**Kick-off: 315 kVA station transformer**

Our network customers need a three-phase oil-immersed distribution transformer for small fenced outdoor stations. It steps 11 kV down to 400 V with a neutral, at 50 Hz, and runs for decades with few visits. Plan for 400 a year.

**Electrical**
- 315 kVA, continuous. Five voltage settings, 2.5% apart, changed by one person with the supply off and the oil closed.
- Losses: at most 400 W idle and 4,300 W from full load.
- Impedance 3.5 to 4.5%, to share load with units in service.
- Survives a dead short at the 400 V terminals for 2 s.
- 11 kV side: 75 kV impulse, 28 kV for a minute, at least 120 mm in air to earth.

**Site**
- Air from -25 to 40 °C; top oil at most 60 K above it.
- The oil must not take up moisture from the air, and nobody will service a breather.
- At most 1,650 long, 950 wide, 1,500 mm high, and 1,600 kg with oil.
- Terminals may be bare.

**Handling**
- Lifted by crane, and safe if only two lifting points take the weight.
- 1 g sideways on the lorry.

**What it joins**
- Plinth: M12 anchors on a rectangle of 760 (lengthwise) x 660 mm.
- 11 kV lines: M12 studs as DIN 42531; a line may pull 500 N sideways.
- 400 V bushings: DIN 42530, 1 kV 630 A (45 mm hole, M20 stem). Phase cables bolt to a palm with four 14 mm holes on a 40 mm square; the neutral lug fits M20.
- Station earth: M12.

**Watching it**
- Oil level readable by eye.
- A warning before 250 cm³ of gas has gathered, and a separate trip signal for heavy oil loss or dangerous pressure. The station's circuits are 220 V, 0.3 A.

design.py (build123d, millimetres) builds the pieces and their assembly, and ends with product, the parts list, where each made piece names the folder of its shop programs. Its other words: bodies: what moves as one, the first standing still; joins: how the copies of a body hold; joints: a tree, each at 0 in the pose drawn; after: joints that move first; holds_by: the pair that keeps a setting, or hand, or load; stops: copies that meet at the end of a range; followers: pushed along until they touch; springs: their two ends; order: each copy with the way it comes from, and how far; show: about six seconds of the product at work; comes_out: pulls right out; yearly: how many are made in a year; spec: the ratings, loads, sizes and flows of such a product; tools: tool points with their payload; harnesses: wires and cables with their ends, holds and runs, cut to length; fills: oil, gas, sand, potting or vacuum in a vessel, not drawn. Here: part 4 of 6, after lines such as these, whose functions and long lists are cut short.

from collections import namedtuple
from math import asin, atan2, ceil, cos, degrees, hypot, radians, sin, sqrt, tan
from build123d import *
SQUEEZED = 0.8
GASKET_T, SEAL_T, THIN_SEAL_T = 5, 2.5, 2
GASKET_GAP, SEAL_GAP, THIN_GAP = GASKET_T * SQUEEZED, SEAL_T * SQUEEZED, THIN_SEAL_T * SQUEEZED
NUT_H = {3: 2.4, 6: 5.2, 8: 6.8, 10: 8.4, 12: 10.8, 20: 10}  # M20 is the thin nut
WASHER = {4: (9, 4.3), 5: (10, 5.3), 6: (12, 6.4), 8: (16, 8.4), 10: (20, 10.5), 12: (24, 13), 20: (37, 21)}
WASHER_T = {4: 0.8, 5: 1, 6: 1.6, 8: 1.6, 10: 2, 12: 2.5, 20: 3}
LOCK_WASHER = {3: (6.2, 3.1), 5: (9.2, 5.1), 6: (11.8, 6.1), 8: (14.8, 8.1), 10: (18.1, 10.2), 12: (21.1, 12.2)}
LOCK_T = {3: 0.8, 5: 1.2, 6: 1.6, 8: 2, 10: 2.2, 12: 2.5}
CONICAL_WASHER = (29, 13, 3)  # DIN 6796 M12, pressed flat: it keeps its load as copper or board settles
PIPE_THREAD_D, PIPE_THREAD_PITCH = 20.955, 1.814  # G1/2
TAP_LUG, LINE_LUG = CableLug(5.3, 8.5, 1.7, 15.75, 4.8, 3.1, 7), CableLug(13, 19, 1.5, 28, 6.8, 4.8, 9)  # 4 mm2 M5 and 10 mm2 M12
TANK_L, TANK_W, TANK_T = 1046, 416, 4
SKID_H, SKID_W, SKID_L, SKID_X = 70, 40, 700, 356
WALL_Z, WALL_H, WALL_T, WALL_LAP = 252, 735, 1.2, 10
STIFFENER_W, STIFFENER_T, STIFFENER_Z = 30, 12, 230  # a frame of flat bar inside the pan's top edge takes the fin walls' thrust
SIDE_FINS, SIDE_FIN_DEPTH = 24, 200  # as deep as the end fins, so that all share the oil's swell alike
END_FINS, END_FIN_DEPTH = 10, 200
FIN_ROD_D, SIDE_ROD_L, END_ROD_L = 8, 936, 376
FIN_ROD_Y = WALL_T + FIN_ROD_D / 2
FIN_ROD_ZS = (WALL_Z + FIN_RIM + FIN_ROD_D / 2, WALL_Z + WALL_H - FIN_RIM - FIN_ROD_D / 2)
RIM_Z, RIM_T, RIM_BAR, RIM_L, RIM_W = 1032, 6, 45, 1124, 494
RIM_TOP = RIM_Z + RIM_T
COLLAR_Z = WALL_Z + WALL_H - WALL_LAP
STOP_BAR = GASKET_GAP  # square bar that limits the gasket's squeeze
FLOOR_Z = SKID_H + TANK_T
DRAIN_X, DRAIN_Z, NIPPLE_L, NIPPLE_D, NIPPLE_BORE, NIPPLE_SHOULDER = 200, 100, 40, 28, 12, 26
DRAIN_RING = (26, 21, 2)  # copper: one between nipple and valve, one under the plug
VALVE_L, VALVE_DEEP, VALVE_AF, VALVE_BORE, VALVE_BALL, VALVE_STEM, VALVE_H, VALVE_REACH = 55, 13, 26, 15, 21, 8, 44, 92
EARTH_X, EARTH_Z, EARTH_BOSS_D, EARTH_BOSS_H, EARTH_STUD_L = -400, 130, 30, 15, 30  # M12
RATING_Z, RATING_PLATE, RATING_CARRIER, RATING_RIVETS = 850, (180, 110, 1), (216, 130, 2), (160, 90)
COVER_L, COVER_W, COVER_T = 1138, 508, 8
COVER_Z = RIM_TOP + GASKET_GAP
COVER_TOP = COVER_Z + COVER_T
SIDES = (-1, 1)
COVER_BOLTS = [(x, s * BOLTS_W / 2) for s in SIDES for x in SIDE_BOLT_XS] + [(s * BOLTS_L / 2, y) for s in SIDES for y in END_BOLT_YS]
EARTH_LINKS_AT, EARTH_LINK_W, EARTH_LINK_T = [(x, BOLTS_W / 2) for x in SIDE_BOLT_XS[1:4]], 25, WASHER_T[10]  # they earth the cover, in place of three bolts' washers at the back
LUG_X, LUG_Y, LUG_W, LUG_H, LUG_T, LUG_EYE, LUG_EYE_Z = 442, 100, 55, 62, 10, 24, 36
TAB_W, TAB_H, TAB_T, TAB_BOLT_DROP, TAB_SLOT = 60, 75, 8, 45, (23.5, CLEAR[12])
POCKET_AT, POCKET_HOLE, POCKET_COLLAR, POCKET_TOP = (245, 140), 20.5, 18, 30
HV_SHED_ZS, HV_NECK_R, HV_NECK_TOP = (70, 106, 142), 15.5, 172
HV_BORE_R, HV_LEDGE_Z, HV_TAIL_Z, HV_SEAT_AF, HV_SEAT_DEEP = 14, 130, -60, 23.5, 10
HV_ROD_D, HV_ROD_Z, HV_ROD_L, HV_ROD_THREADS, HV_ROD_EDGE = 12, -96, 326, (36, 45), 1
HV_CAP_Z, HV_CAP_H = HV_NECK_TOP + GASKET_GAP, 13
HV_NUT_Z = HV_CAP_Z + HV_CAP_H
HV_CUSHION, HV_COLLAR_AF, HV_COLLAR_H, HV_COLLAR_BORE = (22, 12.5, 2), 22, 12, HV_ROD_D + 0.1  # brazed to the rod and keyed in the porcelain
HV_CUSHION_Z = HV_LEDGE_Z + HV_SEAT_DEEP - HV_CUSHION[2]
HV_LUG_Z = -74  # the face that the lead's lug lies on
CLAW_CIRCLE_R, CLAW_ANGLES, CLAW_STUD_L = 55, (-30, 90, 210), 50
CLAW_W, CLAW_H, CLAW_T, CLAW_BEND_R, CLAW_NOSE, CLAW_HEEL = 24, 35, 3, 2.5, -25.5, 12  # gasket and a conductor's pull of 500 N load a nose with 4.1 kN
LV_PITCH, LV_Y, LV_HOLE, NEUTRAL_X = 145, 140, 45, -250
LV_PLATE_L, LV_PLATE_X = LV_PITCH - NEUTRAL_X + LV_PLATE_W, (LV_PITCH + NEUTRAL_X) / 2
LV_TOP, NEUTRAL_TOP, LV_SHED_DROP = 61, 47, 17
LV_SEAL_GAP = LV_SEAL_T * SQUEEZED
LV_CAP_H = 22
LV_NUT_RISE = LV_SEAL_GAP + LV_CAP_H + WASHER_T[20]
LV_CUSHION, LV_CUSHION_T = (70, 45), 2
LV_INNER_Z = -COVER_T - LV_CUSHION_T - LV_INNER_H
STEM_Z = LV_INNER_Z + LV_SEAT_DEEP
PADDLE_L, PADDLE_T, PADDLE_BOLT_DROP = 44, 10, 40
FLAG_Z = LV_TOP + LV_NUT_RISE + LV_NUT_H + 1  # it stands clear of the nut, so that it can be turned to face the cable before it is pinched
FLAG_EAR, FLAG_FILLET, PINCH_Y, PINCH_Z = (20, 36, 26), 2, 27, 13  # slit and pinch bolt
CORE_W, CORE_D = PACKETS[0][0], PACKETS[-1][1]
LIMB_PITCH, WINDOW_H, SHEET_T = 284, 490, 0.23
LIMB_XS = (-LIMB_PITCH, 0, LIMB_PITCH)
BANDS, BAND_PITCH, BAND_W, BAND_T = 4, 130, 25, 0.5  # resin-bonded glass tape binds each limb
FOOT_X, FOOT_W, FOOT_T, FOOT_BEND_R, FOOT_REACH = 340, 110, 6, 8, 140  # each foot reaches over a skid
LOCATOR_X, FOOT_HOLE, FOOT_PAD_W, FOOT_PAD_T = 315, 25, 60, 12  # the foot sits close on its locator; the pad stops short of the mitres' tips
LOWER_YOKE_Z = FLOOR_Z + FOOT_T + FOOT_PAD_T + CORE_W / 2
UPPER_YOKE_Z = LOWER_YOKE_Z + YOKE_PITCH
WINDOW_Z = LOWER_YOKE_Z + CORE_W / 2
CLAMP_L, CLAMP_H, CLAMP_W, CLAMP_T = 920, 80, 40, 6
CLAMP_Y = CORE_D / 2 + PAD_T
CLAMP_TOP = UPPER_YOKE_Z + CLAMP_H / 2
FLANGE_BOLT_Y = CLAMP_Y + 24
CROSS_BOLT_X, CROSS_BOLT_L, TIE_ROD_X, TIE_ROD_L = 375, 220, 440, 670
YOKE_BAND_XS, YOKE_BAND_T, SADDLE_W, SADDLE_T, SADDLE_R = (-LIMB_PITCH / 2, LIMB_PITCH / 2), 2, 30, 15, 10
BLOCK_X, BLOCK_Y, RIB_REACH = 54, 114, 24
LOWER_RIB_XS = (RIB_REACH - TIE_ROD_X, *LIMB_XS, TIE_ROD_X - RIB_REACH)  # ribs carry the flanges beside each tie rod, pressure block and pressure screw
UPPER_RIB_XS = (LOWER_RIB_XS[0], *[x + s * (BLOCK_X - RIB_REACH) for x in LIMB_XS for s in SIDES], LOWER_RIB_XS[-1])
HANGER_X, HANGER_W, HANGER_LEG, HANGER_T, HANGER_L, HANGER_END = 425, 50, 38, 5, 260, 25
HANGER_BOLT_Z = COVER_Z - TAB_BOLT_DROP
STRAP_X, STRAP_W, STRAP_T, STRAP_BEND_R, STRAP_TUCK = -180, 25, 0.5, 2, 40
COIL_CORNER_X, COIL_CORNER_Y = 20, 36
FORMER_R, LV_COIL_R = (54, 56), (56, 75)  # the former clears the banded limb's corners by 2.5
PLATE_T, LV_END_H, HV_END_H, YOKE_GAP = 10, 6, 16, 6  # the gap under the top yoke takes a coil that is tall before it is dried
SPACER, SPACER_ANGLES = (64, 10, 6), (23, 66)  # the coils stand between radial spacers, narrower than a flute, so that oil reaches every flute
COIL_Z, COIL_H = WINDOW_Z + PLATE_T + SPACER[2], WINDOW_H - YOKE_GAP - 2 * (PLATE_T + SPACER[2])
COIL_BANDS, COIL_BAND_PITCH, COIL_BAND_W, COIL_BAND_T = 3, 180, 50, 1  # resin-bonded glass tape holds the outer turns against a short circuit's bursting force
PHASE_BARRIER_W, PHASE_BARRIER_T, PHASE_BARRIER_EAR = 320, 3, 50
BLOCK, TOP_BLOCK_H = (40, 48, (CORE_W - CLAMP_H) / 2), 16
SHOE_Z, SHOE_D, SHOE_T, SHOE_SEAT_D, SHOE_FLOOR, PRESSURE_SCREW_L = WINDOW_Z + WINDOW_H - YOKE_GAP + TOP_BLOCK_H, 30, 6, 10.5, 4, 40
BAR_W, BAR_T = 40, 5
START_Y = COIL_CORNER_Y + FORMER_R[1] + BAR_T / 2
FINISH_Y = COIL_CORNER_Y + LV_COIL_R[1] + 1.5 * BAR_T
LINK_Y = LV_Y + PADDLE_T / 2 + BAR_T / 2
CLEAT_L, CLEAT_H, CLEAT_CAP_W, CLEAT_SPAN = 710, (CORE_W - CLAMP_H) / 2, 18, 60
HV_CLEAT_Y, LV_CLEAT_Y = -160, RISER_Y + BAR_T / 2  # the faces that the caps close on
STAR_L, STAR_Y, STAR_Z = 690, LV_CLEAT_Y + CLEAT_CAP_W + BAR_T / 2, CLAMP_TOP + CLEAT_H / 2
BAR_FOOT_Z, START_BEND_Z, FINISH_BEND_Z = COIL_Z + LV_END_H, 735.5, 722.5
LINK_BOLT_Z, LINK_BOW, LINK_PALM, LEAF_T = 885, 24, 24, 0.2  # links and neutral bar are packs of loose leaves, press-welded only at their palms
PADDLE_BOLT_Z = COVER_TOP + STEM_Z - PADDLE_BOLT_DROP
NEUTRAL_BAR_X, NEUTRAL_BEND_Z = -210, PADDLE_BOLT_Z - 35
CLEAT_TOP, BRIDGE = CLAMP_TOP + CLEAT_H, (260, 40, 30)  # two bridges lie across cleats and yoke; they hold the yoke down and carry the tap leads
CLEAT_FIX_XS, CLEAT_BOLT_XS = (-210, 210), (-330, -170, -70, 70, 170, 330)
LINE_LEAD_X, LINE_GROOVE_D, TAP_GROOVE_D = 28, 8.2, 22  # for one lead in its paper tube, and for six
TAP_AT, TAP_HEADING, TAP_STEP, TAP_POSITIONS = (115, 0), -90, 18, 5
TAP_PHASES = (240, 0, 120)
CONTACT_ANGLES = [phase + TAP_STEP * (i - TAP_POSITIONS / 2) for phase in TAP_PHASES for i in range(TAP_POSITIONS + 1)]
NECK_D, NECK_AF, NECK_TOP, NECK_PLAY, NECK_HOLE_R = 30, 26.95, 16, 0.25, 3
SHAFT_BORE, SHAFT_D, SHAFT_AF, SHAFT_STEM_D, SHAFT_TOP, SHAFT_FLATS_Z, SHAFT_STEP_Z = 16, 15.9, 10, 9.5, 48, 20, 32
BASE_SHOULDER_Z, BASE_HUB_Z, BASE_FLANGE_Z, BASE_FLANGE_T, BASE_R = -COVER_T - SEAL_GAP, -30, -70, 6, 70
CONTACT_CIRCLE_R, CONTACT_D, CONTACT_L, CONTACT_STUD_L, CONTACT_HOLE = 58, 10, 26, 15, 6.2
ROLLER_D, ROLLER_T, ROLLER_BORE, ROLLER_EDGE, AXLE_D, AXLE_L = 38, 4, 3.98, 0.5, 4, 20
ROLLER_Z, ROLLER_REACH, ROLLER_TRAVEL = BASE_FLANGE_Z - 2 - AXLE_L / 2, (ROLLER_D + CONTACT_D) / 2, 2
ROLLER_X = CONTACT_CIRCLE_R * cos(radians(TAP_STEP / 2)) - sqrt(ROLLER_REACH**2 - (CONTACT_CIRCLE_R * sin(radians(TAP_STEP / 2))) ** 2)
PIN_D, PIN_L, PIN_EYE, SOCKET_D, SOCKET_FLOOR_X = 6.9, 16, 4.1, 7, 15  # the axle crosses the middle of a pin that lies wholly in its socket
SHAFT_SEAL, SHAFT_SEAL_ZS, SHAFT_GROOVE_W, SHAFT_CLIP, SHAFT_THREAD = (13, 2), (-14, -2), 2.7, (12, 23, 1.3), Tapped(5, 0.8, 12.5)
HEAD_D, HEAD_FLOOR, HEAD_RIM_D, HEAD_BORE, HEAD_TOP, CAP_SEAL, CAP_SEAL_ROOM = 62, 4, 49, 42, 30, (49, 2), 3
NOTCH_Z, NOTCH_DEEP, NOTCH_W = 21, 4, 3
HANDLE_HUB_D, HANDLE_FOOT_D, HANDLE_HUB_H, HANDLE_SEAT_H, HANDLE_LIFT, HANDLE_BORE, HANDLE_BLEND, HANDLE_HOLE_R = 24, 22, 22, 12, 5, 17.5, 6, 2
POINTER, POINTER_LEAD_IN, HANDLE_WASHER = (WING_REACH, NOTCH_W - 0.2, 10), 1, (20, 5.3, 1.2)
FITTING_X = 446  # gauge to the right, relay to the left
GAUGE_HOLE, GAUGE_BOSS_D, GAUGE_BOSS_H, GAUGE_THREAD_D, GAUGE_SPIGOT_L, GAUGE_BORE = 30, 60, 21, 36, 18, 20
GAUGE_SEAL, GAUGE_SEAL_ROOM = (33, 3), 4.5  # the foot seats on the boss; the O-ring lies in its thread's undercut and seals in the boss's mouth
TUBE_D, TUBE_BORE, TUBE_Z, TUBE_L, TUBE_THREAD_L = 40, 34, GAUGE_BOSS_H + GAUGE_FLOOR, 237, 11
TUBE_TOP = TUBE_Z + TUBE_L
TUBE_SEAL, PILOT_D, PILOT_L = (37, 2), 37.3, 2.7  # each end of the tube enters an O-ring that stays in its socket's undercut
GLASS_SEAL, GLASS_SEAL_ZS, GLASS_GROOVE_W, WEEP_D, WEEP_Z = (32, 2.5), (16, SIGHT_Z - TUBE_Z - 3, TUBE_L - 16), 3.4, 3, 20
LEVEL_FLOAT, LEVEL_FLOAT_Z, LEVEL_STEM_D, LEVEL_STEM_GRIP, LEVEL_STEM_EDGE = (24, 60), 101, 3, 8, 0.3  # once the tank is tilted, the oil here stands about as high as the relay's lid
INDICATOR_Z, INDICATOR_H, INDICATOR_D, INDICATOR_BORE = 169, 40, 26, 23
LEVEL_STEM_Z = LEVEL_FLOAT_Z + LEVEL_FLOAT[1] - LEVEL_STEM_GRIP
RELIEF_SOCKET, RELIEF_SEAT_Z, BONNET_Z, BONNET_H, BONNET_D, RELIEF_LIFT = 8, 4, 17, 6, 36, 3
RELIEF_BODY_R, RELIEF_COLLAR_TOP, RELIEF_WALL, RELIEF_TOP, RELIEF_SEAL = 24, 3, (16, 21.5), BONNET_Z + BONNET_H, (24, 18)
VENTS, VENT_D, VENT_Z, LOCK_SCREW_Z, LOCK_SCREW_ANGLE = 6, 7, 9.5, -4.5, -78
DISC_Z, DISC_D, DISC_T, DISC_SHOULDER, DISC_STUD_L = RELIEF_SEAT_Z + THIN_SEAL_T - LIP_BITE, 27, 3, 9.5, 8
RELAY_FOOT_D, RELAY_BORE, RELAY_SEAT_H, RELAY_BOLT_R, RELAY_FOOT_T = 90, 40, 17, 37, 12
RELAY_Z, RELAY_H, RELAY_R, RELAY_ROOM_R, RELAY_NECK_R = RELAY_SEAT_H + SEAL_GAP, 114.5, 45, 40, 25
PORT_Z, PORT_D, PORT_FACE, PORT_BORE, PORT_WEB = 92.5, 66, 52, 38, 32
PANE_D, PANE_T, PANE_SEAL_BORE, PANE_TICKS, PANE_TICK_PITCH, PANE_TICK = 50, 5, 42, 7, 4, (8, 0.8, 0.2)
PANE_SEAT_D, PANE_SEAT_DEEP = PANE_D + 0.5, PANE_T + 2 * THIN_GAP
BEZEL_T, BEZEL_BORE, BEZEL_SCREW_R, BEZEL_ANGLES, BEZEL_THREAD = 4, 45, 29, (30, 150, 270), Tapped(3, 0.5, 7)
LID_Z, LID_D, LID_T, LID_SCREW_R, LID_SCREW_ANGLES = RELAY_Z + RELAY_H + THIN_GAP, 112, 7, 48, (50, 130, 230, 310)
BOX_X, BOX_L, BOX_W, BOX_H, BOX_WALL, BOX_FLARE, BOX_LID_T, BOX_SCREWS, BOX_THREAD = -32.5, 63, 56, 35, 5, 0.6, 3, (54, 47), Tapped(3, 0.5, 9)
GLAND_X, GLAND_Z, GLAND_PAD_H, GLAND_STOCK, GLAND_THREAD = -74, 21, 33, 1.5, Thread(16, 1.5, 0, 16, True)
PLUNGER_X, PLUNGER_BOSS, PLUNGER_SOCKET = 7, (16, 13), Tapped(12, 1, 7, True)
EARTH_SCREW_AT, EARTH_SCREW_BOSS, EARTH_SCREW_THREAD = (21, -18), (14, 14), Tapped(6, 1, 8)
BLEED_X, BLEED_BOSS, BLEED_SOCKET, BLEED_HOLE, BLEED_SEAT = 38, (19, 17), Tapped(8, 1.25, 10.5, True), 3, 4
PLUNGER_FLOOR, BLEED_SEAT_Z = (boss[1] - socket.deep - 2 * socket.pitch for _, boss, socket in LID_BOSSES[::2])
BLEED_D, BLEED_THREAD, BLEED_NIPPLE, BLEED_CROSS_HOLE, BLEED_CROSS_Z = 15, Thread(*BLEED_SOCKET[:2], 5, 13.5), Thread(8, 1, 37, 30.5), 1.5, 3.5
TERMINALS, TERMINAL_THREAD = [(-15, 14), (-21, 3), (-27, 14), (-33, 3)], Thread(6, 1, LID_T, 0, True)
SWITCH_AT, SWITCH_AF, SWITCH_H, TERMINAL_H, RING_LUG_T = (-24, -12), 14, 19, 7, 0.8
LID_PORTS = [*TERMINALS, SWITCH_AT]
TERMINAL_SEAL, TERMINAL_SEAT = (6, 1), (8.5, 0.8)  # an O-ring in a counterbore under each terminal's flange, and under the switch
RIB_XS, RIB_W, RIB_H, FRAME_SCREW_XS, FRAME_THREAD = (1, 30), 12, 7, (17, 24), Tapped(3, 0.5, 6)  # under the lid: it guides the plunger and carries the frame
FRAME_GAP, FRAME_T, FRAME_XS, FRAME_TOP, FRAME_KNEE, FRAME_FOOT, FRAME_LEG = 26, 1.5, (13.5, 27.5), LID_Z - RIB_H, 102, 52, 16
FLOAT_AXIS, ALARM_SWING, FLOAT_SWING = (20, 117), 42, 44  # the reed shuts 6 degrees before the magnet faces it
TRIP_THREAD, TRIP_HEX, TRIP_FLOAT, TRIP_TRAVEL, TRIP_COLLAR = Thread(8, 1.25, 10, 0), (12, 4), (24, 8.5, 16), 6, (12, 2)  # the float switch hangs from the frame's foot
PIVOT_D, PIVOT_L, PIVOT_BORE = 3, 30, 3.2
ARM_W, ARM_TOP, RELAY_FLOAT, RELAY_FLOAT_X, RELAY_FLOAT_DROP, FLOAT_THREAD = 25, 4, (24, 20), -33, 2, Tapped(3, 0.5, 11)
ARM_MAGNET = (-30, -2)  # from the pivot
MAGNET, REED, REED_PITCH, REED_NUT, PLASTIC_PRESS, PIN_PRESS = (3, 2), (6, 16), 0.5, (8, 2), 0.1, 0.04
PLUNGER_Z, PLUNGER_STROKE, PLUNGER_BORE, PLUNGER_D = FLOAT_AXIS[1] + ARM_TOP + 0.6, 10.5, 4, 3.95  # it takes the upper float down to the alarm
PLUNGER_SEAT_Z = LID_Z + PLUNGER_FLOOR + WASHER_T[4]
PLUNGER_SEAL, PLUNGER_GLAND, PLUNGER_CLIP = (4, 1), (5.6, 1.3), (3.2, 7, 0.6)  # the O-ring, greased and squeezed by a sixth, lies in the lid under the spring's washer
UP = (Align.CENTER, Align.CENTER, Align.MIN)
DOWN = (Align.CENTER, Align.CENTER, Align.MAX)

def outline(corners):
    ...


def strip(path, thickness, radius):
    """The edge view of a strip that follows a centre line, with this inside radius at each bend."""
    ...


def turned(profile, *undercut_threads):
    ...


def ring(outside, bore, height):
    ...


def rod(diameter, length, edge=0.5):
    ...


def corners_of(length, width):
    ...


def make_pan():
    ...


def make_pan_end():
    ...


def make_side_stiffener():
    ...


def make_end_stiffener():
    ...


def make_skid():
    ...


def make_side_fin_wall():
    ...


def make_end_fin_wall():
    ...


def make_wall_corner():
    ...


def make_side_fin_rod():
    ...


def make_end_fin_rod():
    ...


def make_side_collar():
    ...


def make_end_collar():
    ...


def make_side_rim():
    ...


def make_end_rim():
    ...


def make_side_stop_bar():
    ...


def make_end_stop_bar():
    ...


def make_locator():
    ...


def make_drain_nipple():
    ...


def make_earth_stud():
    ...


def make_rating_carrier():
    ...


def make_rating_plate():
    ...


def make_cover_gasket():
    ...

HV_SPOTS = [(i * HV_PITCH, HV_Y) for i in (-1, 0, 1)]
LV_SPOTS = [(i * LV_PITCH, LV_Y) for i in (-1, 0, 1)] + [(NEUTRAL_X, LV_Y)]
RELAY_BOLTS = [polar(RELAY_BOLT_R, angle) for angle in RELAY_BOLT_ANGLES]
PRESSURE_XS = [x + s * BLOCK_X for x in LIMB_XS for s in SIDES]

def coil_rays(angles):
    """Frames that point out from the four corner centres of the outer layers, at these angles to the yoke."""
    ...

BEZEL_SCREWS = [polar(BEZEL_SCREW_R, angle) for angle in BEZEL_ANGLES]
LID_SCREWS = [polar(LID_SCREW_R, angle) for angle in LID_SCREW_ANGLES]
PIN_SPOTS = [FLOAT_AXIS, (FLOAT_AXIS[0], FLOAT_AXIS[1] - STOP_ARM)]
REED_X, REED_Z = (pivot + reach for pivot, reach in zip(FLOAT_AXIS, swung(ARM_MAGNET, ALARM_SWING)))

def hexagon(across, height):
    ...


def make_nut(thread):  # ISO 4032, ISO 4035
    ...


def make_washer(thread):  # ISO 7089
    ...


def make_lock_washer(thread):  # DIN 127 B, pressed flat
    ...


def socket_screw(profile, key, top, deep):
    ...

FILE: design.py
def make_drain_plug():  # DIN 908 G1/2
    return socket_screw([(0, -14), (PIPE_THREAD_D / 2, -14), (PIPE_THREAD_D / 2, 0), (13, 0), (13, 4, 0.5), (0, 4)], 10, 4, 7.5)


def make_threaded_rod(thread, length):
    return turned([(0, -length), (thread / 2, -length, -0.6), (thread / 2, 0), (0, 0)])


def make_claw_stud():  # M10, with its weld collar
    return turned([(0, 0), (6.5, 0), (6.5, 4), (5, 4), (5, CLAW_STUD_L - 0.8), (4.2, CLAW_STUD_L), (0, CLAW_STUD_L)])


def make_rivet():
    return turned([(0, -4.8), (2.6, -4.8, 1.7), (2.6, -3), (1.5, -3), (1.5, 0), (2.6, 0), (2.6, 1.8, 1.7), (0, 1.8)])


def make_o_ring(bore, cord):
    with BuildPart() as seal:
        Torus((bore + cord) / 2, cord / 2)
    return seal.part


def make_e_clip(groove, outside, thickness):  # DIN 6799
    with BuildPart() as clip:
        add(ring(outside, groove, thickness))
        Box(outside, 0.85 * groove, thickness, align=(Align.MIN, Align.CENTER, Align.MIN), mode=Mode.SUBTRACT)
    return clip.part


def make_gland():  # M16 x 1.5, with its blanking plug
    with BuildPart() as gland:
        revolve(Plane.XZ * outline([(0, -8), (8, -8), (8, 11), (11, 11, 1), (11, 30, 7), (0, 30)]), Axis.Z)
        add(hexagon(20, 5))
        with Locations((0, 0, 12)):
            add(hexagon(21, 10))
            Cylinder(5, 20, align=DOWN, mode=Mode.SUBTRACT)
    return gland.part


def make_terminal():  # sealed feed-through: M6 body with a flange, solder pin below, M3 stud above
    with BuildPart() as terminal:
        revolve(Plane.XZ * outline([(0, -11), (0.8, -11), (0.8, -LID_T), (3, -LID_T), (3, 0), (5, 0), (5, 1), (3, 1), (3, TERMINAL_H), (1.5, TERMINAL_H), (1.5, 15), (0, 15)]), Axis.Z)
        add(hexagon(8, 3))
    return terminal.part


def make_pressure_switch():
    port = TERMINAL_THREAD.d / 2
    with BuildPart() as switch:
        revolve(Plane.XZ * outline([(0, 0), (1, 0), (1, -LID_T), (port, -LID_T), (port, 0), (SWITCH_AF / 2 - 0.5, 0), (SWITCH_AF / 2 - 0.5, SWITCH_H, 1), (0, SWITCH_H)]), Axis.Z)
        add(hexagon(SWITCH_AF, 6))
    return switch.part


def make_cable_lug(lug):  # copper tube, pressed flat at one end
    neck, shoulder = 0.56 * lug.width, lug.reach - lug.barrel
    with BuildPart() as terminal:
        with BuildSketch():
            Circle(lug.width / 2)
            Rectangle(neck, lug.width, align=(Align.MIN, Align.CENTER))
            Polygon((neck, -lug.width / 2), (shoulder + 1, -lug.bore / 2), (shoulder + 1, lug.bore / 2), (neck, lug.width / 2), align=None)
            Circle(lug.hole / 2, mode=Mode.SUBTRACT)
        extrude(amount=lug.palm)
        with Locations(Pos(lug.reach, 0, lug.tube / 2 + 0.1) * Rot(Y=90)):
            Cylinder(lug.tube / 2, lug.barrel + 1, align=DOWN)
            Cylinder(lug.bore / 2, lug.barrel, align=DOWN, mode=Mode.SUBTRACT)
    return terminal.part


def make_level_float():
    with BuildPart() as body:
        add(rod(*LEVEL_FLOAT, 1))
        with Locations((0, 0, LEVEL_FLOAT[1])):
            Cylinder(LEVEL_STEM_D / 2, LEVEL_STEM_GRIP + 1, align=DOWN, mode=Mode.SUBTRACT)
    return body.part


def make_relay_float():
    return ring(RELAY_FLOAT[0], 3.2, RELAY_FLOAT[1])


def make_trip_switch():  # the stem, with its reed inside
    end = -TRIP_HEX[1] - TRIP_FLOAT[2] - TRIP_TRAVEL
    with BuildPart() as stem:
        with Locations((0, 0, end)):
            Cylinder(TRIP_THREAD.d / 2, TRIP_THREAD.start - end, align=UP)
            Cylinder(TRIP_COLLAR[0] / 2, TRIP_COLLAR[1], align=DOWN)
        with Locations((0, 0, -TRIP_HEX[1])):
            add(hexagon(*TRIP_HEX))
    return stem.part

def make_drain_valve():
    with BuildPart() as body:
        Cylinder(VALVE_BALL / 2 + 2.5, VALVE_L - 2 * VALVE_DEEP - 1, rotation=(0, 90, 0))
        chamfer(body.edges().filter_by(GeomType.CIRCLE), 1.5)
        for side in SIDES:
            with BuildSketch(Plane.YZ.offset(side * VALVE_L / 2)):
                RegularPolygon(VALVE_AF / 2, 6, major_radius=False)
            extrude(amount=-side * (VALVE_DEEP + 1))
        Cylinder(VALVE_STEM / 2 + 3.5, 0.66 * VALVE_H, align=UP)
        Cylinder(VALVE_BORE / 2, VALVE_L, rotation=(0, 90, 0), mode=Mode.SUBTRACT)
        with Locations(*[Pos(side * (VALVE_L - VALVE_DEEP) / 2, 0, 0) * Rot(Y=90) for side in SIDES]):
            Cylinder(PIPE_THREAD_D / 2, VALVE_DEEP, mode=Mode.SUBTRACT)
        Sphere(VALVE_BALL / 2 + 0.15, mode=Mode.SUBTRACT)
        Cylinder(VALVE_STEM / 2 + 0.1, VALVE_H, align=UP, mode=Mode.SUBTRACT)
    return body.part


def make_reed_nut():
    with BuildPart() as nut:
        add(hexagon(*REED_NUT))
        Hole(REED[0] / 2)
    return nut.part


def make_drain_lever():
    low, thick, wide = 0.66 * VALVE_H + 0.3, 0.05 * VALVE_H + 0.5, 1.6 * VALVE_STEM + 3
    with BuildPart() as lever:
        Sphere(VALVE_BALL / 2)
        Cylinder(VALVE_STEM / 2, low + 2 * thick + 2, align=UP)
        Cylinder(VALVE_BORE / 2, VALVE_L, rotation=(0, 90, 0), mode=Mode.SUBTRACT)
        crank = [(-wide / 2, low + thick / 2), (wide * 0.7, low + thick / 2), (wide * 0.7 + 0.3 * VALVE_H, VALVE_H - thick), (VALVE_REACH - 1, VALVE_H - thick)]
        extrude(Plane.XZ * strip(crank, thick, thick), wide / 2, both=True)
        with BuildSketch(Plane.YZ.offset(wide * 0.7 + 0.36 * VALVE_H)):  # the sleeve
            with Locations((0, VALVE_H - thick)):
                RectangleRounded(wide + 3, 2 * thick, 0.9 * thick)
        extrude(amount=VALVE_REACH - wide * 0.7 - 0.36 * VALVE_H)
        with BuildSketch(Plane.XY.offset(low + thick)):  # the nut
            RegularPolygon(0.8 * VALVE_STEM, 6, major_radius=False)
        extrude(amount=0.55 * VALVE_STEM)
    return lever.part


# ======== Where each copy stands
FRONT, BACK, RIGHT, LEFT, FLIP = Rot(X=90), Rot(X=-90), Rot(Y=90), Rot(Y=-90), Rot(X=180)  # where a piece's z points


def each(frames, *places):
    return [frame * place for frame in frames for place in places]


def level(z):
    return Pos(0, 0, z)


SIDE_WALLS = [Rot(Z=angle) * Pos(0, TANK_W / 2) for angle in (180, 0)]
END_WALLS = [Rot(Z=angle) * Pos(0, TANK_L / 2) for angle in (90, -90)]
DRAIN = Pos(DRAIN_X, TANK_W / 2, DRAIN_Z) * BACK
VALVE_Y = TANK_W / 2 + NIPPLE_SHOULDER + DRAIN_RING[2] + VALVE_L / 2
VALVE = Pos(DRAIN_X, VALVE_Y, DRAIN_Z) * Rot(Z=90)
EARTH = Pos(EARTH_X, TANK_W / 2, EARTH_Z) * BACK
RATING = Pos(0, TANK_W / 2 + WALL_T + SIDE_FIN_DEPTH, RATING_Z) * BACK
HV_BUSHINGS = [Pos(x, y, COVER_TOP) for x, y in HV_SPOTS]
LINE_HEADINGS = [degrees(atan2(HV_CLEAT_Y - y, limb - LINE_LEAD_X - x)) for (x, y), limb in zip(HV_SPOTS, LIMB_XS)]  # from each rod to its coil's start lead
UNDER_LUGS = each(HV_BUSHINGS, level(HV_LUG_Z - LINE_LUG.palm) * FLIP)
CLAWS = each(HV_BUSHINGS, *[Rot(Z=angle) * Pos(CLAW_CIRCLE_R, 0) for angle in CLAW_ANGLES])
LV_BUSHINGS = [Pos(x, y, COVER_TOP) for x, y in LV_SPOTS]
LV_HEADS = each(LV_BUSHINGS[:3], level(LV_TOP)) + each(LV_BUSHINGS[3:], level(NEUTRAL_TOP))
NEUTRAL_LUG_Z = LV_NUT_RISE + 2 * NUT_H[20]
CORE_SIDES = [Rot(Z=180), Rot(Z=0)]
COILS = [Pos(x, 0, COIL_Z) for x in LIMB_XS]
SPACER_RAYS = each([*coil_rays(SPACER_ANGLES), *each(CORE_SIDES, Pos(COIL_CORNER_X, 0))], Pos(FORMER_R[0] + SPACER[0] / 2, 0))
BLOCK_SPOTS = [Pos(limb + x, y) for limb in LIMB_XS for x, y in corners_of(2 * BLOCK_X, 2 * BLOCK_Y)]
PRESSURE_SCREWS = [Pos(x, s * FLANGE_BOLT_Y) for s in SIDES for x in PRESSURE_XS]
CLAMP_RIBS = [[side * Pos(x - CLAMP_T / 2, CLAMP_Y, z) * Plane.YZ.location for x in xs]
              for z, xs in ((LOWER_YOKE_Z, LOWER_RIB_XS), (UPPER_YOKE_Z, UPPER_RIB_XS)) for side in CORE_SIDES]
HANGER_EYES = each(CORE_SIDES, *[Pos(s * HANGER_X, CLAMP_Y, HANGER_BOLT_Z) * FRONT for s in SIDES])
CROSS_NUTS = [side * Pos(s * CROSS_BOLT_X, CLAMP_Y + CLAMP_T, z) * BACK for z in (LOWER_YOKE_Z, UPPER_YOKE_Z) for side in CORE_SIDES for s in SIDES]
TIE_RODS = [Pos(x, y) for x, y in corners_of(2 * TIE_ROD_X, 2 * FLANGE_BOLT_Y)]
TIE_FOOT_Z = LOWER_YOKE_Z + CLAMP_H / 2 - CLAMP_T
TIE_NUTS = each(TIE_RODS, level(TIE_FOOT_Z) * FLIP) + each(TIE_RODS, level(CLAMP_TOP))
FOOT_BOLTS = [Pos(x, y, LOWER_YOKE_Z - CLAMP_H / 2) for x, y in corners_of(2 * FOOT_X, 2 * FLANGE_BOLT_Y)]
STRAP_BOLT = Pos(STRAP_X, FLANGE_BOLT_Y, CLAMP_TOP - CLAMP_H)
CLEAT_FIXINGS = [Pos(x, s * FLANGE_BOLT_Y, CLAMP_TOP) for s in SIDES for x in CLEAT_FIX_XS]
CLEAT_BOLTS = [Pos(x, y, CLAMP_TOP + CLEAT_H / 2) * way for y, way in ((HV_CLEAT_Y - CLEAT_CAP_W, FRONT), (STAR_Y + BAR_T / 2, BACK)) for x in CLEAT_BOLT_XS]
LINK_JOINTS = [Pos(x, LINK_Y - BAR_T / 2, LINK_BOLT_Z) * FRONT for x in LIMB_XS]
PADDLE_JOINTS = [Pos(x, y - PADDLE_T / 2, PADDLE_BOLT_Z) * FRONT for x, y in LV_SPOTS]
BAR_NUTS = each(LINK_JOINTS, level(-2 * BAR_T) * FLIP) + each(PADDLE_JOINTS, level(-PADDLE_T - BAR_T) * FLIP)
TAP = Pos(*TAP_AT, COVER_TOP) * Rot(Z=TAP_HEADING)
CONTACTS = [TAP * Rot(Z=angle) * Pos(CONTACT_CIRCLE_R, 0, BASE_FLANGE_Z) for angle in CONTACT_ANGLES]
TAP_ARMS = [TAP * Rot(Z=angle) * level(ROLLER_Z) for angle in TAP_PHASES]
GAUGE = Pos(FITTING_X, 0, COVER_TOP)
RELIEF = GAUGE * level(TUBE_TOP)
RELAY = Pos(-FITTING_X, 0, COVER_TOP)
PORT = RELAY * Pos(0, -PORT_FACE, PORT_Z) * FRONT
LID = RELAY * level(LID_Z)
PLUNGER_AXIS = RELAY * Pos(PLUNGER_X, 0)
FLOAT_PIVOT = RELAY * Pos(FLOAT_AXIS[0], 0, FLOAT_AXIS[1])
TRIP = RELAY * level(FRAME_FOOT)

PLACES = {
    # Tank
    "Pan": [level(SKID_H)],
    "Pan end": each(END_WALLS, level(FLOOR_Z) * FRONT),
    "Side stiffener": each(SIDE_WALLS, Pos(0, -TANK_T - STIFFENER_W / 2, STIFFENER_Z)),
    "End stiffener": each(END_WALLS, Pos(0, -TANK_T - STIFFENER_W / 2, STIFFENER_Z)),
    "Skid": [Rot(Z=angle) * Pos(SKID_X, 0) for angle in (180, 0)],
    "Side fin wall": each(SIDE_WALLS, level(WALL_Z)),
    "End fin wall": each(END_WALLS, level(WALL_Z)),
    "Wall corner": each(SIDE_WALLS, *[Plane((s * TANK_L / 2, 0, WALL_Z + WALL_H / 2), (0, 0, s), (0, 1, 0)).location for s in SIDES]),
    "Side fin rod": each(SIDE_WALLS, *[Pos(-SIDE_ROD_L / 2, SIDE_FIN_DEPTH + FIN_ROD_Y, z) * RIGHT for z in FIN_ROD_ZS]),
    "End fin rod": each(END_WALLS, *[Pos(-END_ROD_L / 2, END_FIN_DEPTH + FIN_ROD_Y, z) * RIGHT for z in FIN_ROD_ZS]),
    "Side collar": each(SIDE_WALLS, level((COLLAR_Z + RIM_Z) / 2) * FRONT),
    "End collar": each(END_WALLS, level((COLLAR_Z + RIM_Z) / 2) * FRONT),
    "Side rim": each(SIDE_WALLS, Pos(0, (RIM_W - TANK_W - RIM_BAR) / 2, RIM_Z)),
    "End rim": each(END_WALLS, Pos(0, (RIM_L - TANK_L - RIM_BAR) / 2, RIM_Z)),
    "Side stop bar": each(SIDE_WALLS, Pos(0, -STOP_BAR / 2, RIM_TOP)),
    "End stop bar": each(END_WALLS, Pos(0, -STOP_BAR / 2, RIM_TOP)),
    "Locator": [Pos(s * LOCATOR_X, 0, FLOOR_Z) for s in SIDES],
    "Drain nipple": [DRAIN],
    "Earth stud": [EARTH],
    "Rating carrier": [RATING],
    "Rating plate": [RATING * level(RATING_CARRIER[2])],
    "Rivet": [RATING * Pos(x, y, RATING_CARRIER[2] + RATING_PLATE[2]) for x, y in corners_of(*RATING_RIVETS)],
    "Earth washer": [EARTH * level(EARTH_BOSS_H + i * WASHER_T[12]) for i in range(2)],
    "Earth nut": [EARTH * level(EARTH_BOSS_H + 2 * WASHER_T[12])],
    "Valve ring": [DRAIN * level(NIPPLE_SHOULDER)],
    "Drain valve": [VALVE],
    "Drain lever": [VALVE * Rot(Z=-90)],
    "Plug ring": [VALVE * Pos(VALVE_L / 2, 0) * RIGHT],
    "Drain plug": [VALVE * Pos(VALVE_L / 2 + DRAIN_RING[2], 0) * RIGHT],
    "Cover gasket": [level(RIM_TOP)],
    # Cover
    "Cover": [level(COVER_Z)],
    "LV plate": [Pos(LV_PLATE_X, LV_Y, COVER_Z)],
    "Lifting lug": [Pos(x, y + LUG_T / 2, COVER_TOP) * FRONT for x, y in corners_of(2 * LUG_X, 2 * LUG_Y)],
    "Hanger tab": each(HANGER_EYES, Pos(0, TAB_BOLT_DROP, -TAB_T) * Rot(Z=180)),
    "Relay seat": [RELAY],
    "Gauge boss": [GAUGE],
    "Thermometer pocket": [Pos(*POCKET_AT, COVER_TOP)],
    "Pocket cap": [Pos(*POCKET_AT, COVER_TOP + POCKET_COLLAR)],
    "Claw stud": CLAWS,
    "Earth link": [Pos(*spot, COVER_TOP) for spot in EARTH_LINKS_AT],
    "Cover washer": [Pos(*spot, COVER_TOP) for spot in COVER_BOLTS if spot not in EARTH_LINKS_AT],
    "Cover bolt": [Pos(*spot, COVER_TOP + WASHER_T[10]) for spot in COVER_BOLTS],
    "Rim washer": [Pos(*spot, RIM_Z) * FLIP for spot in COVER_BOLTS if spot not in EARTH_LINKS_AT],
    "Cover nut": [Pos(*spot, RIM_Z - WASHER_T[10]) * FLIP for spot in COVER_BOLTS],
    # HV bushings
    "HV gasket": HV_BUSHINGS,
    "HV porcelain": HV_BUSHINGS,
    "HV rod": each(HV_BUSHINGS, level(HV_ROD_Z)),
    "HV rod sleeve": each(HV_BUSHINGS, level(HV_TAIL_Z)),
    "HV collar": each(HV_BUSHINGS, level(HV_CUSHION_Z - HV_COLLAR_H)),
    "HV cushion": each(HV_BUSHINGS, level(HV_CUSHION_Z)),
    "HV rod seal": each(HV_BUSHINGS, level(HV_NECK_TOP)),
    "HV cap": each(HV_BUSHINGS, level(HV_CAP_Z)),
    "HV nut": [bushing * level(HV_NUT_Z + i * (NUT_H[12] + LOCK_T[12])) * Rot(Z=30) for i in range(2) for bushing in HV_BUSHINGS],
    "HV lock washer": each(HV_BUSHINGS, level(HV_NUT_Z + NUT_H[12])),
    "HV lead nut": each(HV_BUSHINGS, level(HV_LUG_Z)) + each(UNDER_LUGS, level(WASHER_T[12] + LOCK_T[12])),
    "HV lead washer": UNDER_LUGS,
    "HV lead lock washer": each(UNDER_LUGS, level(WASHER_T[12])),
    "Line lug": [bushing * level(HV_LUG_Z) * Rot(Z=angle) * FLIP for bushing, angle in zip(HV_BUSHINGS, LINE_HEADINGS)],
    "Claw": CLAWS,
    "Claw washer": each(CLAWS, level(CLAW_H)),
    "Claw nut": each(CLAWS, level(CLAW_H + WASHER_T[10])),
    # LV bushings
    "LV gasket": LV_BUSHINGS,
    "LV porcelain": LV_BUSHINGS[:3],
    "Neutral porcelain": LV_BUSHINGS[3:],
    "LV cushion": each(LV_BUSHINGS, level(-COVER_T - LV_CUSHION_T)),
    "LV inner insulator": each(LV_BUSHINGS, level(LV_INNER_Z)),
    "LV stem": each(LV_BUSHINGS, level(STEM_Z)),
    "LV stem seal": LV_HEADS,
    "LV cap": each(LV_HEADS, level(LV_SEAL_GAP)),
    "LV washer": each(LV_HEADS, level(LV_SEAL_GAP + LV_CAP_H)) + each(LV_HEADS[3:], level(NEUTRAL_LUG_Z), level(NEUTRAL_LUG_Z + WASHER_T[20])),
    "LV nut": each(LV_HEADS[:3], level(LV_NUT_RISE) * Rot(Z=30)),
    "Neutral nut": each(LV_HEADS[3:], level(LV_NUT_RISE), level(LV_NUT_RISE + NUT_H[20]), level(NEUTRAL_LUG_Z + 2 * WASHER_T[20])),
    "Flag": each(LV_BUSHINGS[:3], level(FLAG_Z)),
    "Pinch bolt": each(LV_BUSHINGS[:3], Pos(FLAG_EAR[0] / 2, PINCH_Y, FLAG_Z + PINCH_Z) * RIGHT),
    # Core and clamps
    "Yoke": [level(LOWER_YOKE_Z)],
    "Top yoke": [level(UPPER_YOKE_Z)],
    "Outer limb": each(CORE_SIDES, Pos(LIMB_PITCH, 0, LOWER_YOKE_Z)),
    "Centre limb": [level(LOWER_YOKE_Z)],
    "Limb band": [Pos(x, 0, WINDOW_Z + WINDOW_H / 2 + BAND_PITCH * (i - (BANDS - 1) / 2)) for x in LIMB_XS for i in range(BANDS)],
    "Clamp pad": [side * Pos(0, CLAMP_Y, z) * FRONT for z in (LOWER_YOKE_Z, UPPER_YOKE_Z) for side in CORE_SIDES],
    "Lower clamp": each(CORE_SIDES, Pos(0, CLAMP_Y, LOWER_YOKE_Z)),
    "Upper clamp": each(CORE_SIDES, Pos(0, CLAMP_Y, UPPER_YOKE_Z)),
    "Clamp rib": [rib for ribs in CLAMP_RIBS for rib in ribs],
    "Hanger": each(HANGER_EYES, Plane.YZ.location),
    "Core foot": each(CORE_SIDES, Pos(FOOT_X, 0, FLOOR_Z)),
    "Foot pad": [Pos(s * LOCATOR_X, 0, FLOOR_Z + FOOT_T) for s in SIDES],
    "Foot bolt": each(FOOT_BOLTS, level(-FOOT_T) * FLIP),
    "Foot lock washer": each(FOOT_BOLTS, level(CLAMP_T)),
    "Foot nut": each(FOOT_BOLTS, level(CLAMP_T + LOCK_T[12])),
    "Cross bolt": [Pos(s * CROSS_BOLT_X, CROSS_BOLT_L / 2, z) * BACK for z in (LOWER_YOKE_Z, UPPER_YOKE_Z) for s in SIDES],
    "Cross lock washer": CROSS_NUTS,
    "Cross nut": each(CROSS_NUTS, level(CONICAL_WASHER[2])),
    "Band saddle": [side * Pos(x, CLAMP_Y + CLAMP_W, z) * Plane.ZX.location for z in (LOWER_YOKE_Z, UPPER_YOKE_Z) for side in CORE_SIDES for x in YOKE_BAND_XS],
    "Yoke band": [Pos(x, 0, z) * Plane.YZ.location for z in (LOWER_YOKE_Z, UPPER_YOKE_Z) for x in YOKE_BAND_XS],
    "Tie rod": each(TIE_RODS, level((TIE_FOOT_Z + CLAMP_TOP + TIE_ROD_L) / 2)),
    "Tie rod sleeve": each(TIE_RODS, level(TIE_FOOT_Z + CLAMP_T)),
    "Tie lock washer": TIE_NUTS,
    "Tie nut": each(TIE_NUTS, level(CONICAL_WASHER[2])),
    "Hanger bolt": each(HANGER_EYES, level(-TAB_T - CONICAL_WASHER[2]) * FLIP),
    "Hanger lock washer": each(HANGER_EYES, level(-TAB_T) * FLIP),
    "Hanger nut": each(HANGER_EYES, level(HANGER_T)),
    "Earth strap": [Pos(STRAP_X, 0, UPPER_YOKE_Z)],
    "Strap washer": [STRAP_BOLT * level(-STRAP_T) * FLIP],
    "Strap bolt": [STRAP_BOLT * level(CLAMP_T + LOCK_T[10])],
    "Strap lock washer": [STRAP_BOLT * level(CLAMP_T)],
    "Strap nut": [STRAP_BOLT * level(-STRAP_T - WASHER_T[10]) * FLIP],
    # Coils
    "Former": COILS,
    "Start bar": [Pos(x, START_Y, BAR_FOOT_Z) for x in LIMB_XS],
    "LV coil": each(COILS, level(LV_END_H)),
    "LV end ring": each(COILS, level(0), level(COIL_H - LV_END_H)),
    "Finish bar": [Pos(x, FINISH_Y, BAR_FOOT_Z) for x in LIMB_XS],
    "LV duct": COILS,
    "Main barrier": COILS,
    "Main duct": COILS,
    "HV inner coil": each(COILS, level(HV_END_H)),
    "HV inner end ring": each(COILS, level(0), level(COIL_H - HV_END_H)),
    "HV duct": COILS,
    "HV outer coil": each(COILS, level(HV_END_H)),
    "HV outer end ring": each(COILS, level(0), level(COIL_H - HV_END_H)),
    "Coil band": each(COILS, *[level((COIL_H - COIL_BAND_W) / 2 + COIL_BAND_PITCH * (i - (COIL_BANDS - 1) / 2)) for i in range(COIL_BANDS)]),
    "Packing strip": each(COILS, *[Rot(Z=90 * i) * Pos(0, (CORE_D, CORE_W)[i % 2] / 2 + BAND_T) for i in range(4)]),
    "Coil spacer": [coil * level(z) * ray for z in (-SPACER[2], COIL_H) for coil in COILS for ray in SPACER_RAYS],
    "Pressure plate": each(COILS, level(-SPACER[2]) * Rot(Y=180)) + each(COILS, level(COIL_H + SPACER[2])),
    "Pressure block": each(BLOCK_SPOTS, level(WINDOW_Z - BLOCK[2])),
    "Top block": each(BLOCK_SPOTS, level(SHOE_Z - TOP_BLOCK_H)),
    "Pressure shoe": each(PRESSURE_SCREWS, level(SHOE_Z)),
    "Pressure screw": each(PRESSURE_SCREWS, level(SHOE_Z + SHOE_FLOOR + PRESSURE_SCREW_L)),
    "Pressure lock washer": each(PRESSURE_SCREWS, level(CLAMP_TOP - CLAMP_H + CLAMP_T)),
    "Pressure lock nut": each(PRESSURE_SCREWS, level(CLAMP_TOP - CLAMP_H + CLAMP_T + LOCK_T[10])),
    "Pressure nut": each(PRESSURE_SCREWS, level(CLAMP_TOP - CLAMP_H) * FLIP),
    "Phase barrier": [Pos((s * LIMB_PITCH - PHASE_BARRIER_T) / 2, 0, WINDOW_Z + WINDOW_H / 2) * Rot(Z=90) * FRONT for s in SIDES],
    # Bars and cleats
    "Star bar": [Pos(0, STAR_Y + BAR_T / 2, STAR_Z) * FRONT],
    "Neutral bar": [Pos(NEUTRAL_BAR_X, STAR_Y + BAR_T, STAR_Z - BAR_W / 2)],
    "Side link": [Pos(0, LINK_Y, LINK_BOLT_Z) * side * Pos(LV_PITCH, 0) for side in CORE_SIDES],
    "Centre link": [Pos(0, LINK_Y, LINK_BOLT_Z)],
    "Bar washer": LINK_JOINTS + PADDLE_JOINTS + BAR_NUTS,
    "Bar bolt": each(LINK_JOINTS + PADDLE_JOINTS, level(CONICAL_WASHER[2])),
    "Bar nut": each(BAR_NUTS, level(CONICAL_WASHER[2])),
    "HV cleat": [Pos(0, HV_CLEAT_Y, CLAMP_TOP)],
    "HV cleat cap": [Pos(0, HV_CLEAT_Y, CLAMP_TOP) * Rot(Z=180)],
    "LV cleat": [Pos(0, LV_CLEAT_Y - BAR_T, CLAMP_TOP) * Rot(Z=180)],
    "LV cleat cap": [Pos(0, LV_CLEAT_Y, CLAMP_TOP)],
    "Yoke bridge": [Pos(x, 0, CLEAT_TOP) * Rot(Z=90) for x in CLEAT_FIX_XS],
    "Fixing washer": each(CLEAT_FIXINGS, level(CLEAT_H + BRIDGE[2])),
    "Fixing bolt": each(CLEAT_FIXINGS, level(CLEAT_H + BRIDGE[2] + WASHER_T[8])),
    "Fixing lock washer": each(CLEAT_FIXINGS, level(-CLAMP_T) * FLIP),
    "Fixing nut": each(CLEAT_FIXINGS, level(-CLAMP_T - LOCK_T[8]) * FLIP),
    "Cleat bolt": CLEAT_BOLTS,
    "Cleat nut": each(CLEAT_BOLTS, level(-CLEAT_CAP_W - CLEAT_SPAN) * FLIP),
    # Tap changer
    "Tap base": [TAP],
    "Tap gasket": [TAP * level(BASE_SHOULDER_Z)],
    "Fixed contact": CONTACTS,
    "Contact washer": each(CONTACTS, level(BASE_FLANGE_T)),
    "Contact lock washer": each(CONTACTS, level(BASE_FLANGE_T + WASHER_T[6])),
    "Contact nut": each(CONTACTS, level(BASE_FLANGE_T + WASHER_T[6] + LOCK_T[6])),
    "Tap lug": each(CONTACTS, level(-CONTACT_L) * FLIP),
    "Lug lock washer": each(CONTACTS, level(-CONTACT_L - TAP_LUG.palm) * FLIP),
    "Lug screw": each(CONTACTS, level(-CONTACT_L - TAP_LUG.palm - LOCK_T[5]) * Rot(Z=30) * FLIP),
    "Tap spindle": [TAP],
    "Tap rotor": [TAP],
    "Shaft seal": [TAP * level(z) for z in SHAFT_SEAL_ZS],
    "Shaft clip": [TAP * level(NECK_TOP)],
    "Contact spring": each(TAP_ARMS, Pos(SOCKET_FLOOR_X, 0) * RIGHT),
    "Contact pin": each(TAP_ARMS, Pos(ROLLER_X - PIN_L / 2, 0) * RIGHT),
    "Roller axle": each(TAP_ARMS, Pos(ROLLER_X, 0, -AXLE_L / 2)),
    "Contact roller": [arm * Pos(ROLLER_X, 0, z) for z in (-AXLE_L / 2, AXLE_L / 2 - ROLLER_T) for arm in TAP_ARMS],
    "Positioning head": [TAP],
    "Head seal": [TAP * level(SQUEEZED * CAP_SEAL[1] / 2)],
    "Cap seal": [TAP * level(HEAD_FLOOR + CAP_SEAL_ROOM / 2)],
    "Neck nut": [TAP * level(HEAD_FLOOR)],
    "Tap handle": [TAP * level(NOTCH_Z)],
    "Handle spring": [TAP * level(NOTCH_Z + HANDLE_SEAT_H)],
    "Handle washer": [TAP * level(SHAFT_TOP)],
    "Handle lock washer": [TAP * level(SHAFT_TOP + HANDLE_WASHER[2])],
    "Handle screw": [TAP * level(SHAFT_TOP + HANDLE_WASHER[2] + LOCK_T[5])],
    "Tap cap": [TAP * level(HEAD_FLOOR)],
    # Oil gauge and relief valve
    "Gauge seal": [GAUGE * level(GAUGE_BOSS_H - GAUGE_SEAL_ROOM / 2)],
    "Gauge foot": [GAUGE * level(GAUGE_BOSS_H)],
    "Gauge tube": [GAUGE * level(TUBE_Z)],
    "Tube seal": [GAUGE * level(TUBE_Z + PILOT_L / 2), GAUGE * level(TUBE_TOP - PILOT_L / 2)],
    "Glass seal": [GAUGE * level(TUBE_Z + z) for z in GLASS_SEAL_ZS],
    "Glass cushion": [GAUGE * level(z) for z in (TUBE_Z, TUBE_TOP - THIN_SEAL_T)],
    "Gauge glass": [GAUGE * level(TUBE_Z + THIN_SEAL_T)],
    "Level float": [GAUGE * level(LEVEL_FLOAT_Z)],
    "Level stem": [GAUGE * level(LEVEL_STEM_Z)],
    "Level indicator": [GAUGE * level(INDICATOR_Z)],
    "Relief body": [RELIEF],
    "Lock screw": [RELIEF * Rot(Z=LOCK_SCREW_ANGLE) * Pos(RELIEF_BODY_R, 0, LOCK_SCREW_Z) * RIGHT],
    "Relief seal": [RELIEF * level(RELIEF_SEAT_Z)],
    "Relief disc": [RELIEF * level(DISC_Z)],
    "Relief spring": [RELIEF * level(DISC_Z + DISC_T)],
    "Relief bonnet": [RELIEF * level(BONNET_Z)],
    "Relief cap": [RELIEF * level(DISC_Z + DISC_SHOULDER)],
    # Gas relay
    "Relay gasket": [RELAY * level(RELAY_SEAT_H)],
    "Relay body": [RELAY * level(RELAY_Z)],
    "Relay washer": [RELAY * Pos(x, y, RELAY_Z + RELAY_FOOT_T) for x, y in RELAY_BOLTS],
    "Relay bolt": [RELAY * Pos(x, y, RELAY_Z + RELAY_FOOT_T + WASHER_T[6]) for x, y in RELAY_BOLTS],
    "Pane seal": [PORT * level(-PANE_SEAT_DEEP), PORT * level(-THIN_GAP)],

    "Pane": [PORT * level(-PANE_T - THIN_GAP)],
    "Bezel": [PORT],
    "Bezel screw": [PORT * Pos(x, y, BEZEL_T) for x, y in BEZEL_SCREWS],
    "Lid gasket": [LID * level(-THIN_GAP)],
    "Relay lid": [LID],
    "Lid screw": [LID * Pos(x, y, LID_T) for x, y in LID_SCREWS],
    "Terminal seal": [LID * Pos(x, y, LID_T - TERMINAL_SEAT[1] / 2) for x, y in LID_PORTS],
    "Relay terminal": [LID * Pos(x, y, LID_T) for x, y in TERMINALS],
    "Terminal nut": [LID * Pos(x, y, LID_T + TERMINAL_H + lug) for (x, y), lug in zip(TERMINALS, (0, 0, RING_LUG_T, RING_LUG_T))],
    "Pressure switch": [LID * Pos(*SWITCH_AT, LID_T)],
    "Gland": [LID * Pos(GLAND_X, 0, GLAND_Z) * LEFT],
    "Box gasket": [LID * Pos(BOX_X, 0, BOX_H)],
    "Box lid": [LID * Pos(BOX_X, 0, BOX_H + THIN_GAP)],
    "Box screw": [LID * Pos(BOX_X + x, y, BOX_H + THIN_GAP + BOX_LID_T) for x, y in corners_of(*BOX_SCREWS)],
    "Relay frame": [RELAY],
    "Frame lock washer": [RELAY * Pos(x, 0, FRAME_TOP - FRAME_T) * FLIP for x in FRAME_SCREW_XS],
    "Frame screw": [RELAY * Pos(x, 0, FRAME_TOP - FRAME_T - LOCK_T[3]) * FLIP for x in FRAME_SCREW_XS],
    "Relay pin": [RELAY * Pos(x, PIVOT_L / 2, z) * FRONT for x, z in PIN_SPOTS],
    "Float arm": [FLOAT_PIVOT],
    "Relay float": [FLOAT_PIVOT * Pos(RELAY_FLOAT_X, 0, -RELAY_FLOAT_DROP) * LEFT],
    "Float screw": [FLOAT_PIVOT * Pos(RELAY_FLOAT_X - RELAY_FLOAT[1], 0, -RELAY_FLOAT_DROP) * LEFT],
    "Magnet": [FLOAT_PIVOT * Pos(ARM_MAGNET[0], ARM_W / 2, ARM_MAGNET[1]) * FRONT],
    "Reed switch": [RELAY * Pos(REED_X, FRAME_GAP / 2, REED_Z) * BACK],
    "Reed nut": [RELAY * Pos(REED_X, FRAME_GAP / 2 + FRAME_T, REED_Z) * BACK],
    "Trip switch": [TRIP],
    "Trip float": [TRIP * level(-TRIP_HEX[1] - TRIP_FLOAT[2])],
    "Trip nut": [TRIP * level(FRAME_T)],
    "Test plunger": [PLUNGER_AXIS * level(PLUNGER_Z)],
    "Plunger seal": [PLUNGER_AXIS * level(LID_Z + PLUNGER_FLOOR - PLUNGER_GLAND[1] / 2)],
    "Plunger washer": [PLUNGER_AXIS * level(LID_Z + PLUNGER_FLOOR)],
    "Plunger clip": [PLUNGER_AXIS * level(FRAME_TOP) * FLIP],
    "Plunger spring": [PLUNGER_AXIS * level(PLUNGER_SEAT_Z)],
    "Plunger cap": [PLUNGER_AXIS * level(LID_Z + PLUNGER_BOSS[1])],
    "Bleed screw": [LID * Pos(BLEED_X, 0, BLEED_SEAT_Z)],
    "Bleed cap": [LID * Pos(BLEED_X, 0, BLEED_SEAT_Z + BLEED_NIPPLE.end)],
    "Relay earth washer": [LID * Pos(*EARTH_SCREW_AT, EARTH_SCREW_BOSS[1])],
    "Relay earth screw": [LID * Pos(*EARTH_SCREW_AT, EARTH_SCREW_BOSS[1] + WASHER_T[6])],
}


def placed(name, piece):
    return [place * piece for place in PLACES[name]]


if __name__ == "__main__":
    nut = {thread: make_nut(thread) for thread in NUT_H}
    washer = {thread: make_washer(thread) for thread in WASHER}
    lock_washer = {thread: make_lock_washer(thread) for thread in LOCK_WASHER}
    assembly = Compound(children=[
        *placed("Pan", make_pan()),  # Pan
        *placed("Pan end", make_pan_end()),  # Pan end
        *placed("Side stiffener", make_side_stiffener()),  # Side stiffener
        *placed("End stiffener", make_end_stiffener()),  # End stiffener
        *placed("Skid", make_skid()),  # Skid
        *placed("Side fin wall", make_side_fin_wall()),  # Side fin wall
        *placed("End fin wall", make_end_fin_wall()),  # End fin wall
        *placed("Wall corner", make_wall_corner()),  # Wall corner
        *placed("Side fin rod", make_side_fin_rod()),  # Side fin rod
        *placed("End fin rod", make_end_fin_rod()),  # End fin rod
        *placed("Side collar", make_side_collar()),  # Side collar
        *placed("End collar", make_end_collar()),  # End collar
        *placed("Side rim", make_side_rim()),  # Side rim
        *placed("End rim", make_end_rim()),  # End rim
        *placed("Side stop bar", make_side_stop_bar()),  # Side stop bar
        *placed("End stop bar", make_end_stop_bar()),  # End stop bar
        *placed("Locator", make_locator()),  # Locator
        *placed("Drain nipple", make_drain_nipple()),  # Drain nipple
        *placed("Earth stud", make_earth_stud()),  # Earth stud
        *placed("Rating carrier", make_rating_carrier()),  # Rating carrier
        *placed("Rating plate", make_rating_plate()),  # Rating plate
        *placed("Rivet", make_rivet()),  # Rivet
        *placed("Earth washer", washer[12]),  # Earth washer
        *placed("Earth nut", nut[12]),  # Earth nut
        *placed("Valve ring", ring(*DRAIN_RING)),  # Valve ring
        *placed("Drain valve", make_drain_valve()),  # Drain valve
        *placed("Drain lever", make_drain_lever()),  # Drain lever
        *placed("Plug ring", ring(*DRAIN_RING)),  # Plug ring
        *placed("Drain plug", make_drain_plug()),  # Drain plug
        *placed("Cover gasket", make_cover_gasket()),  # Cover gasket
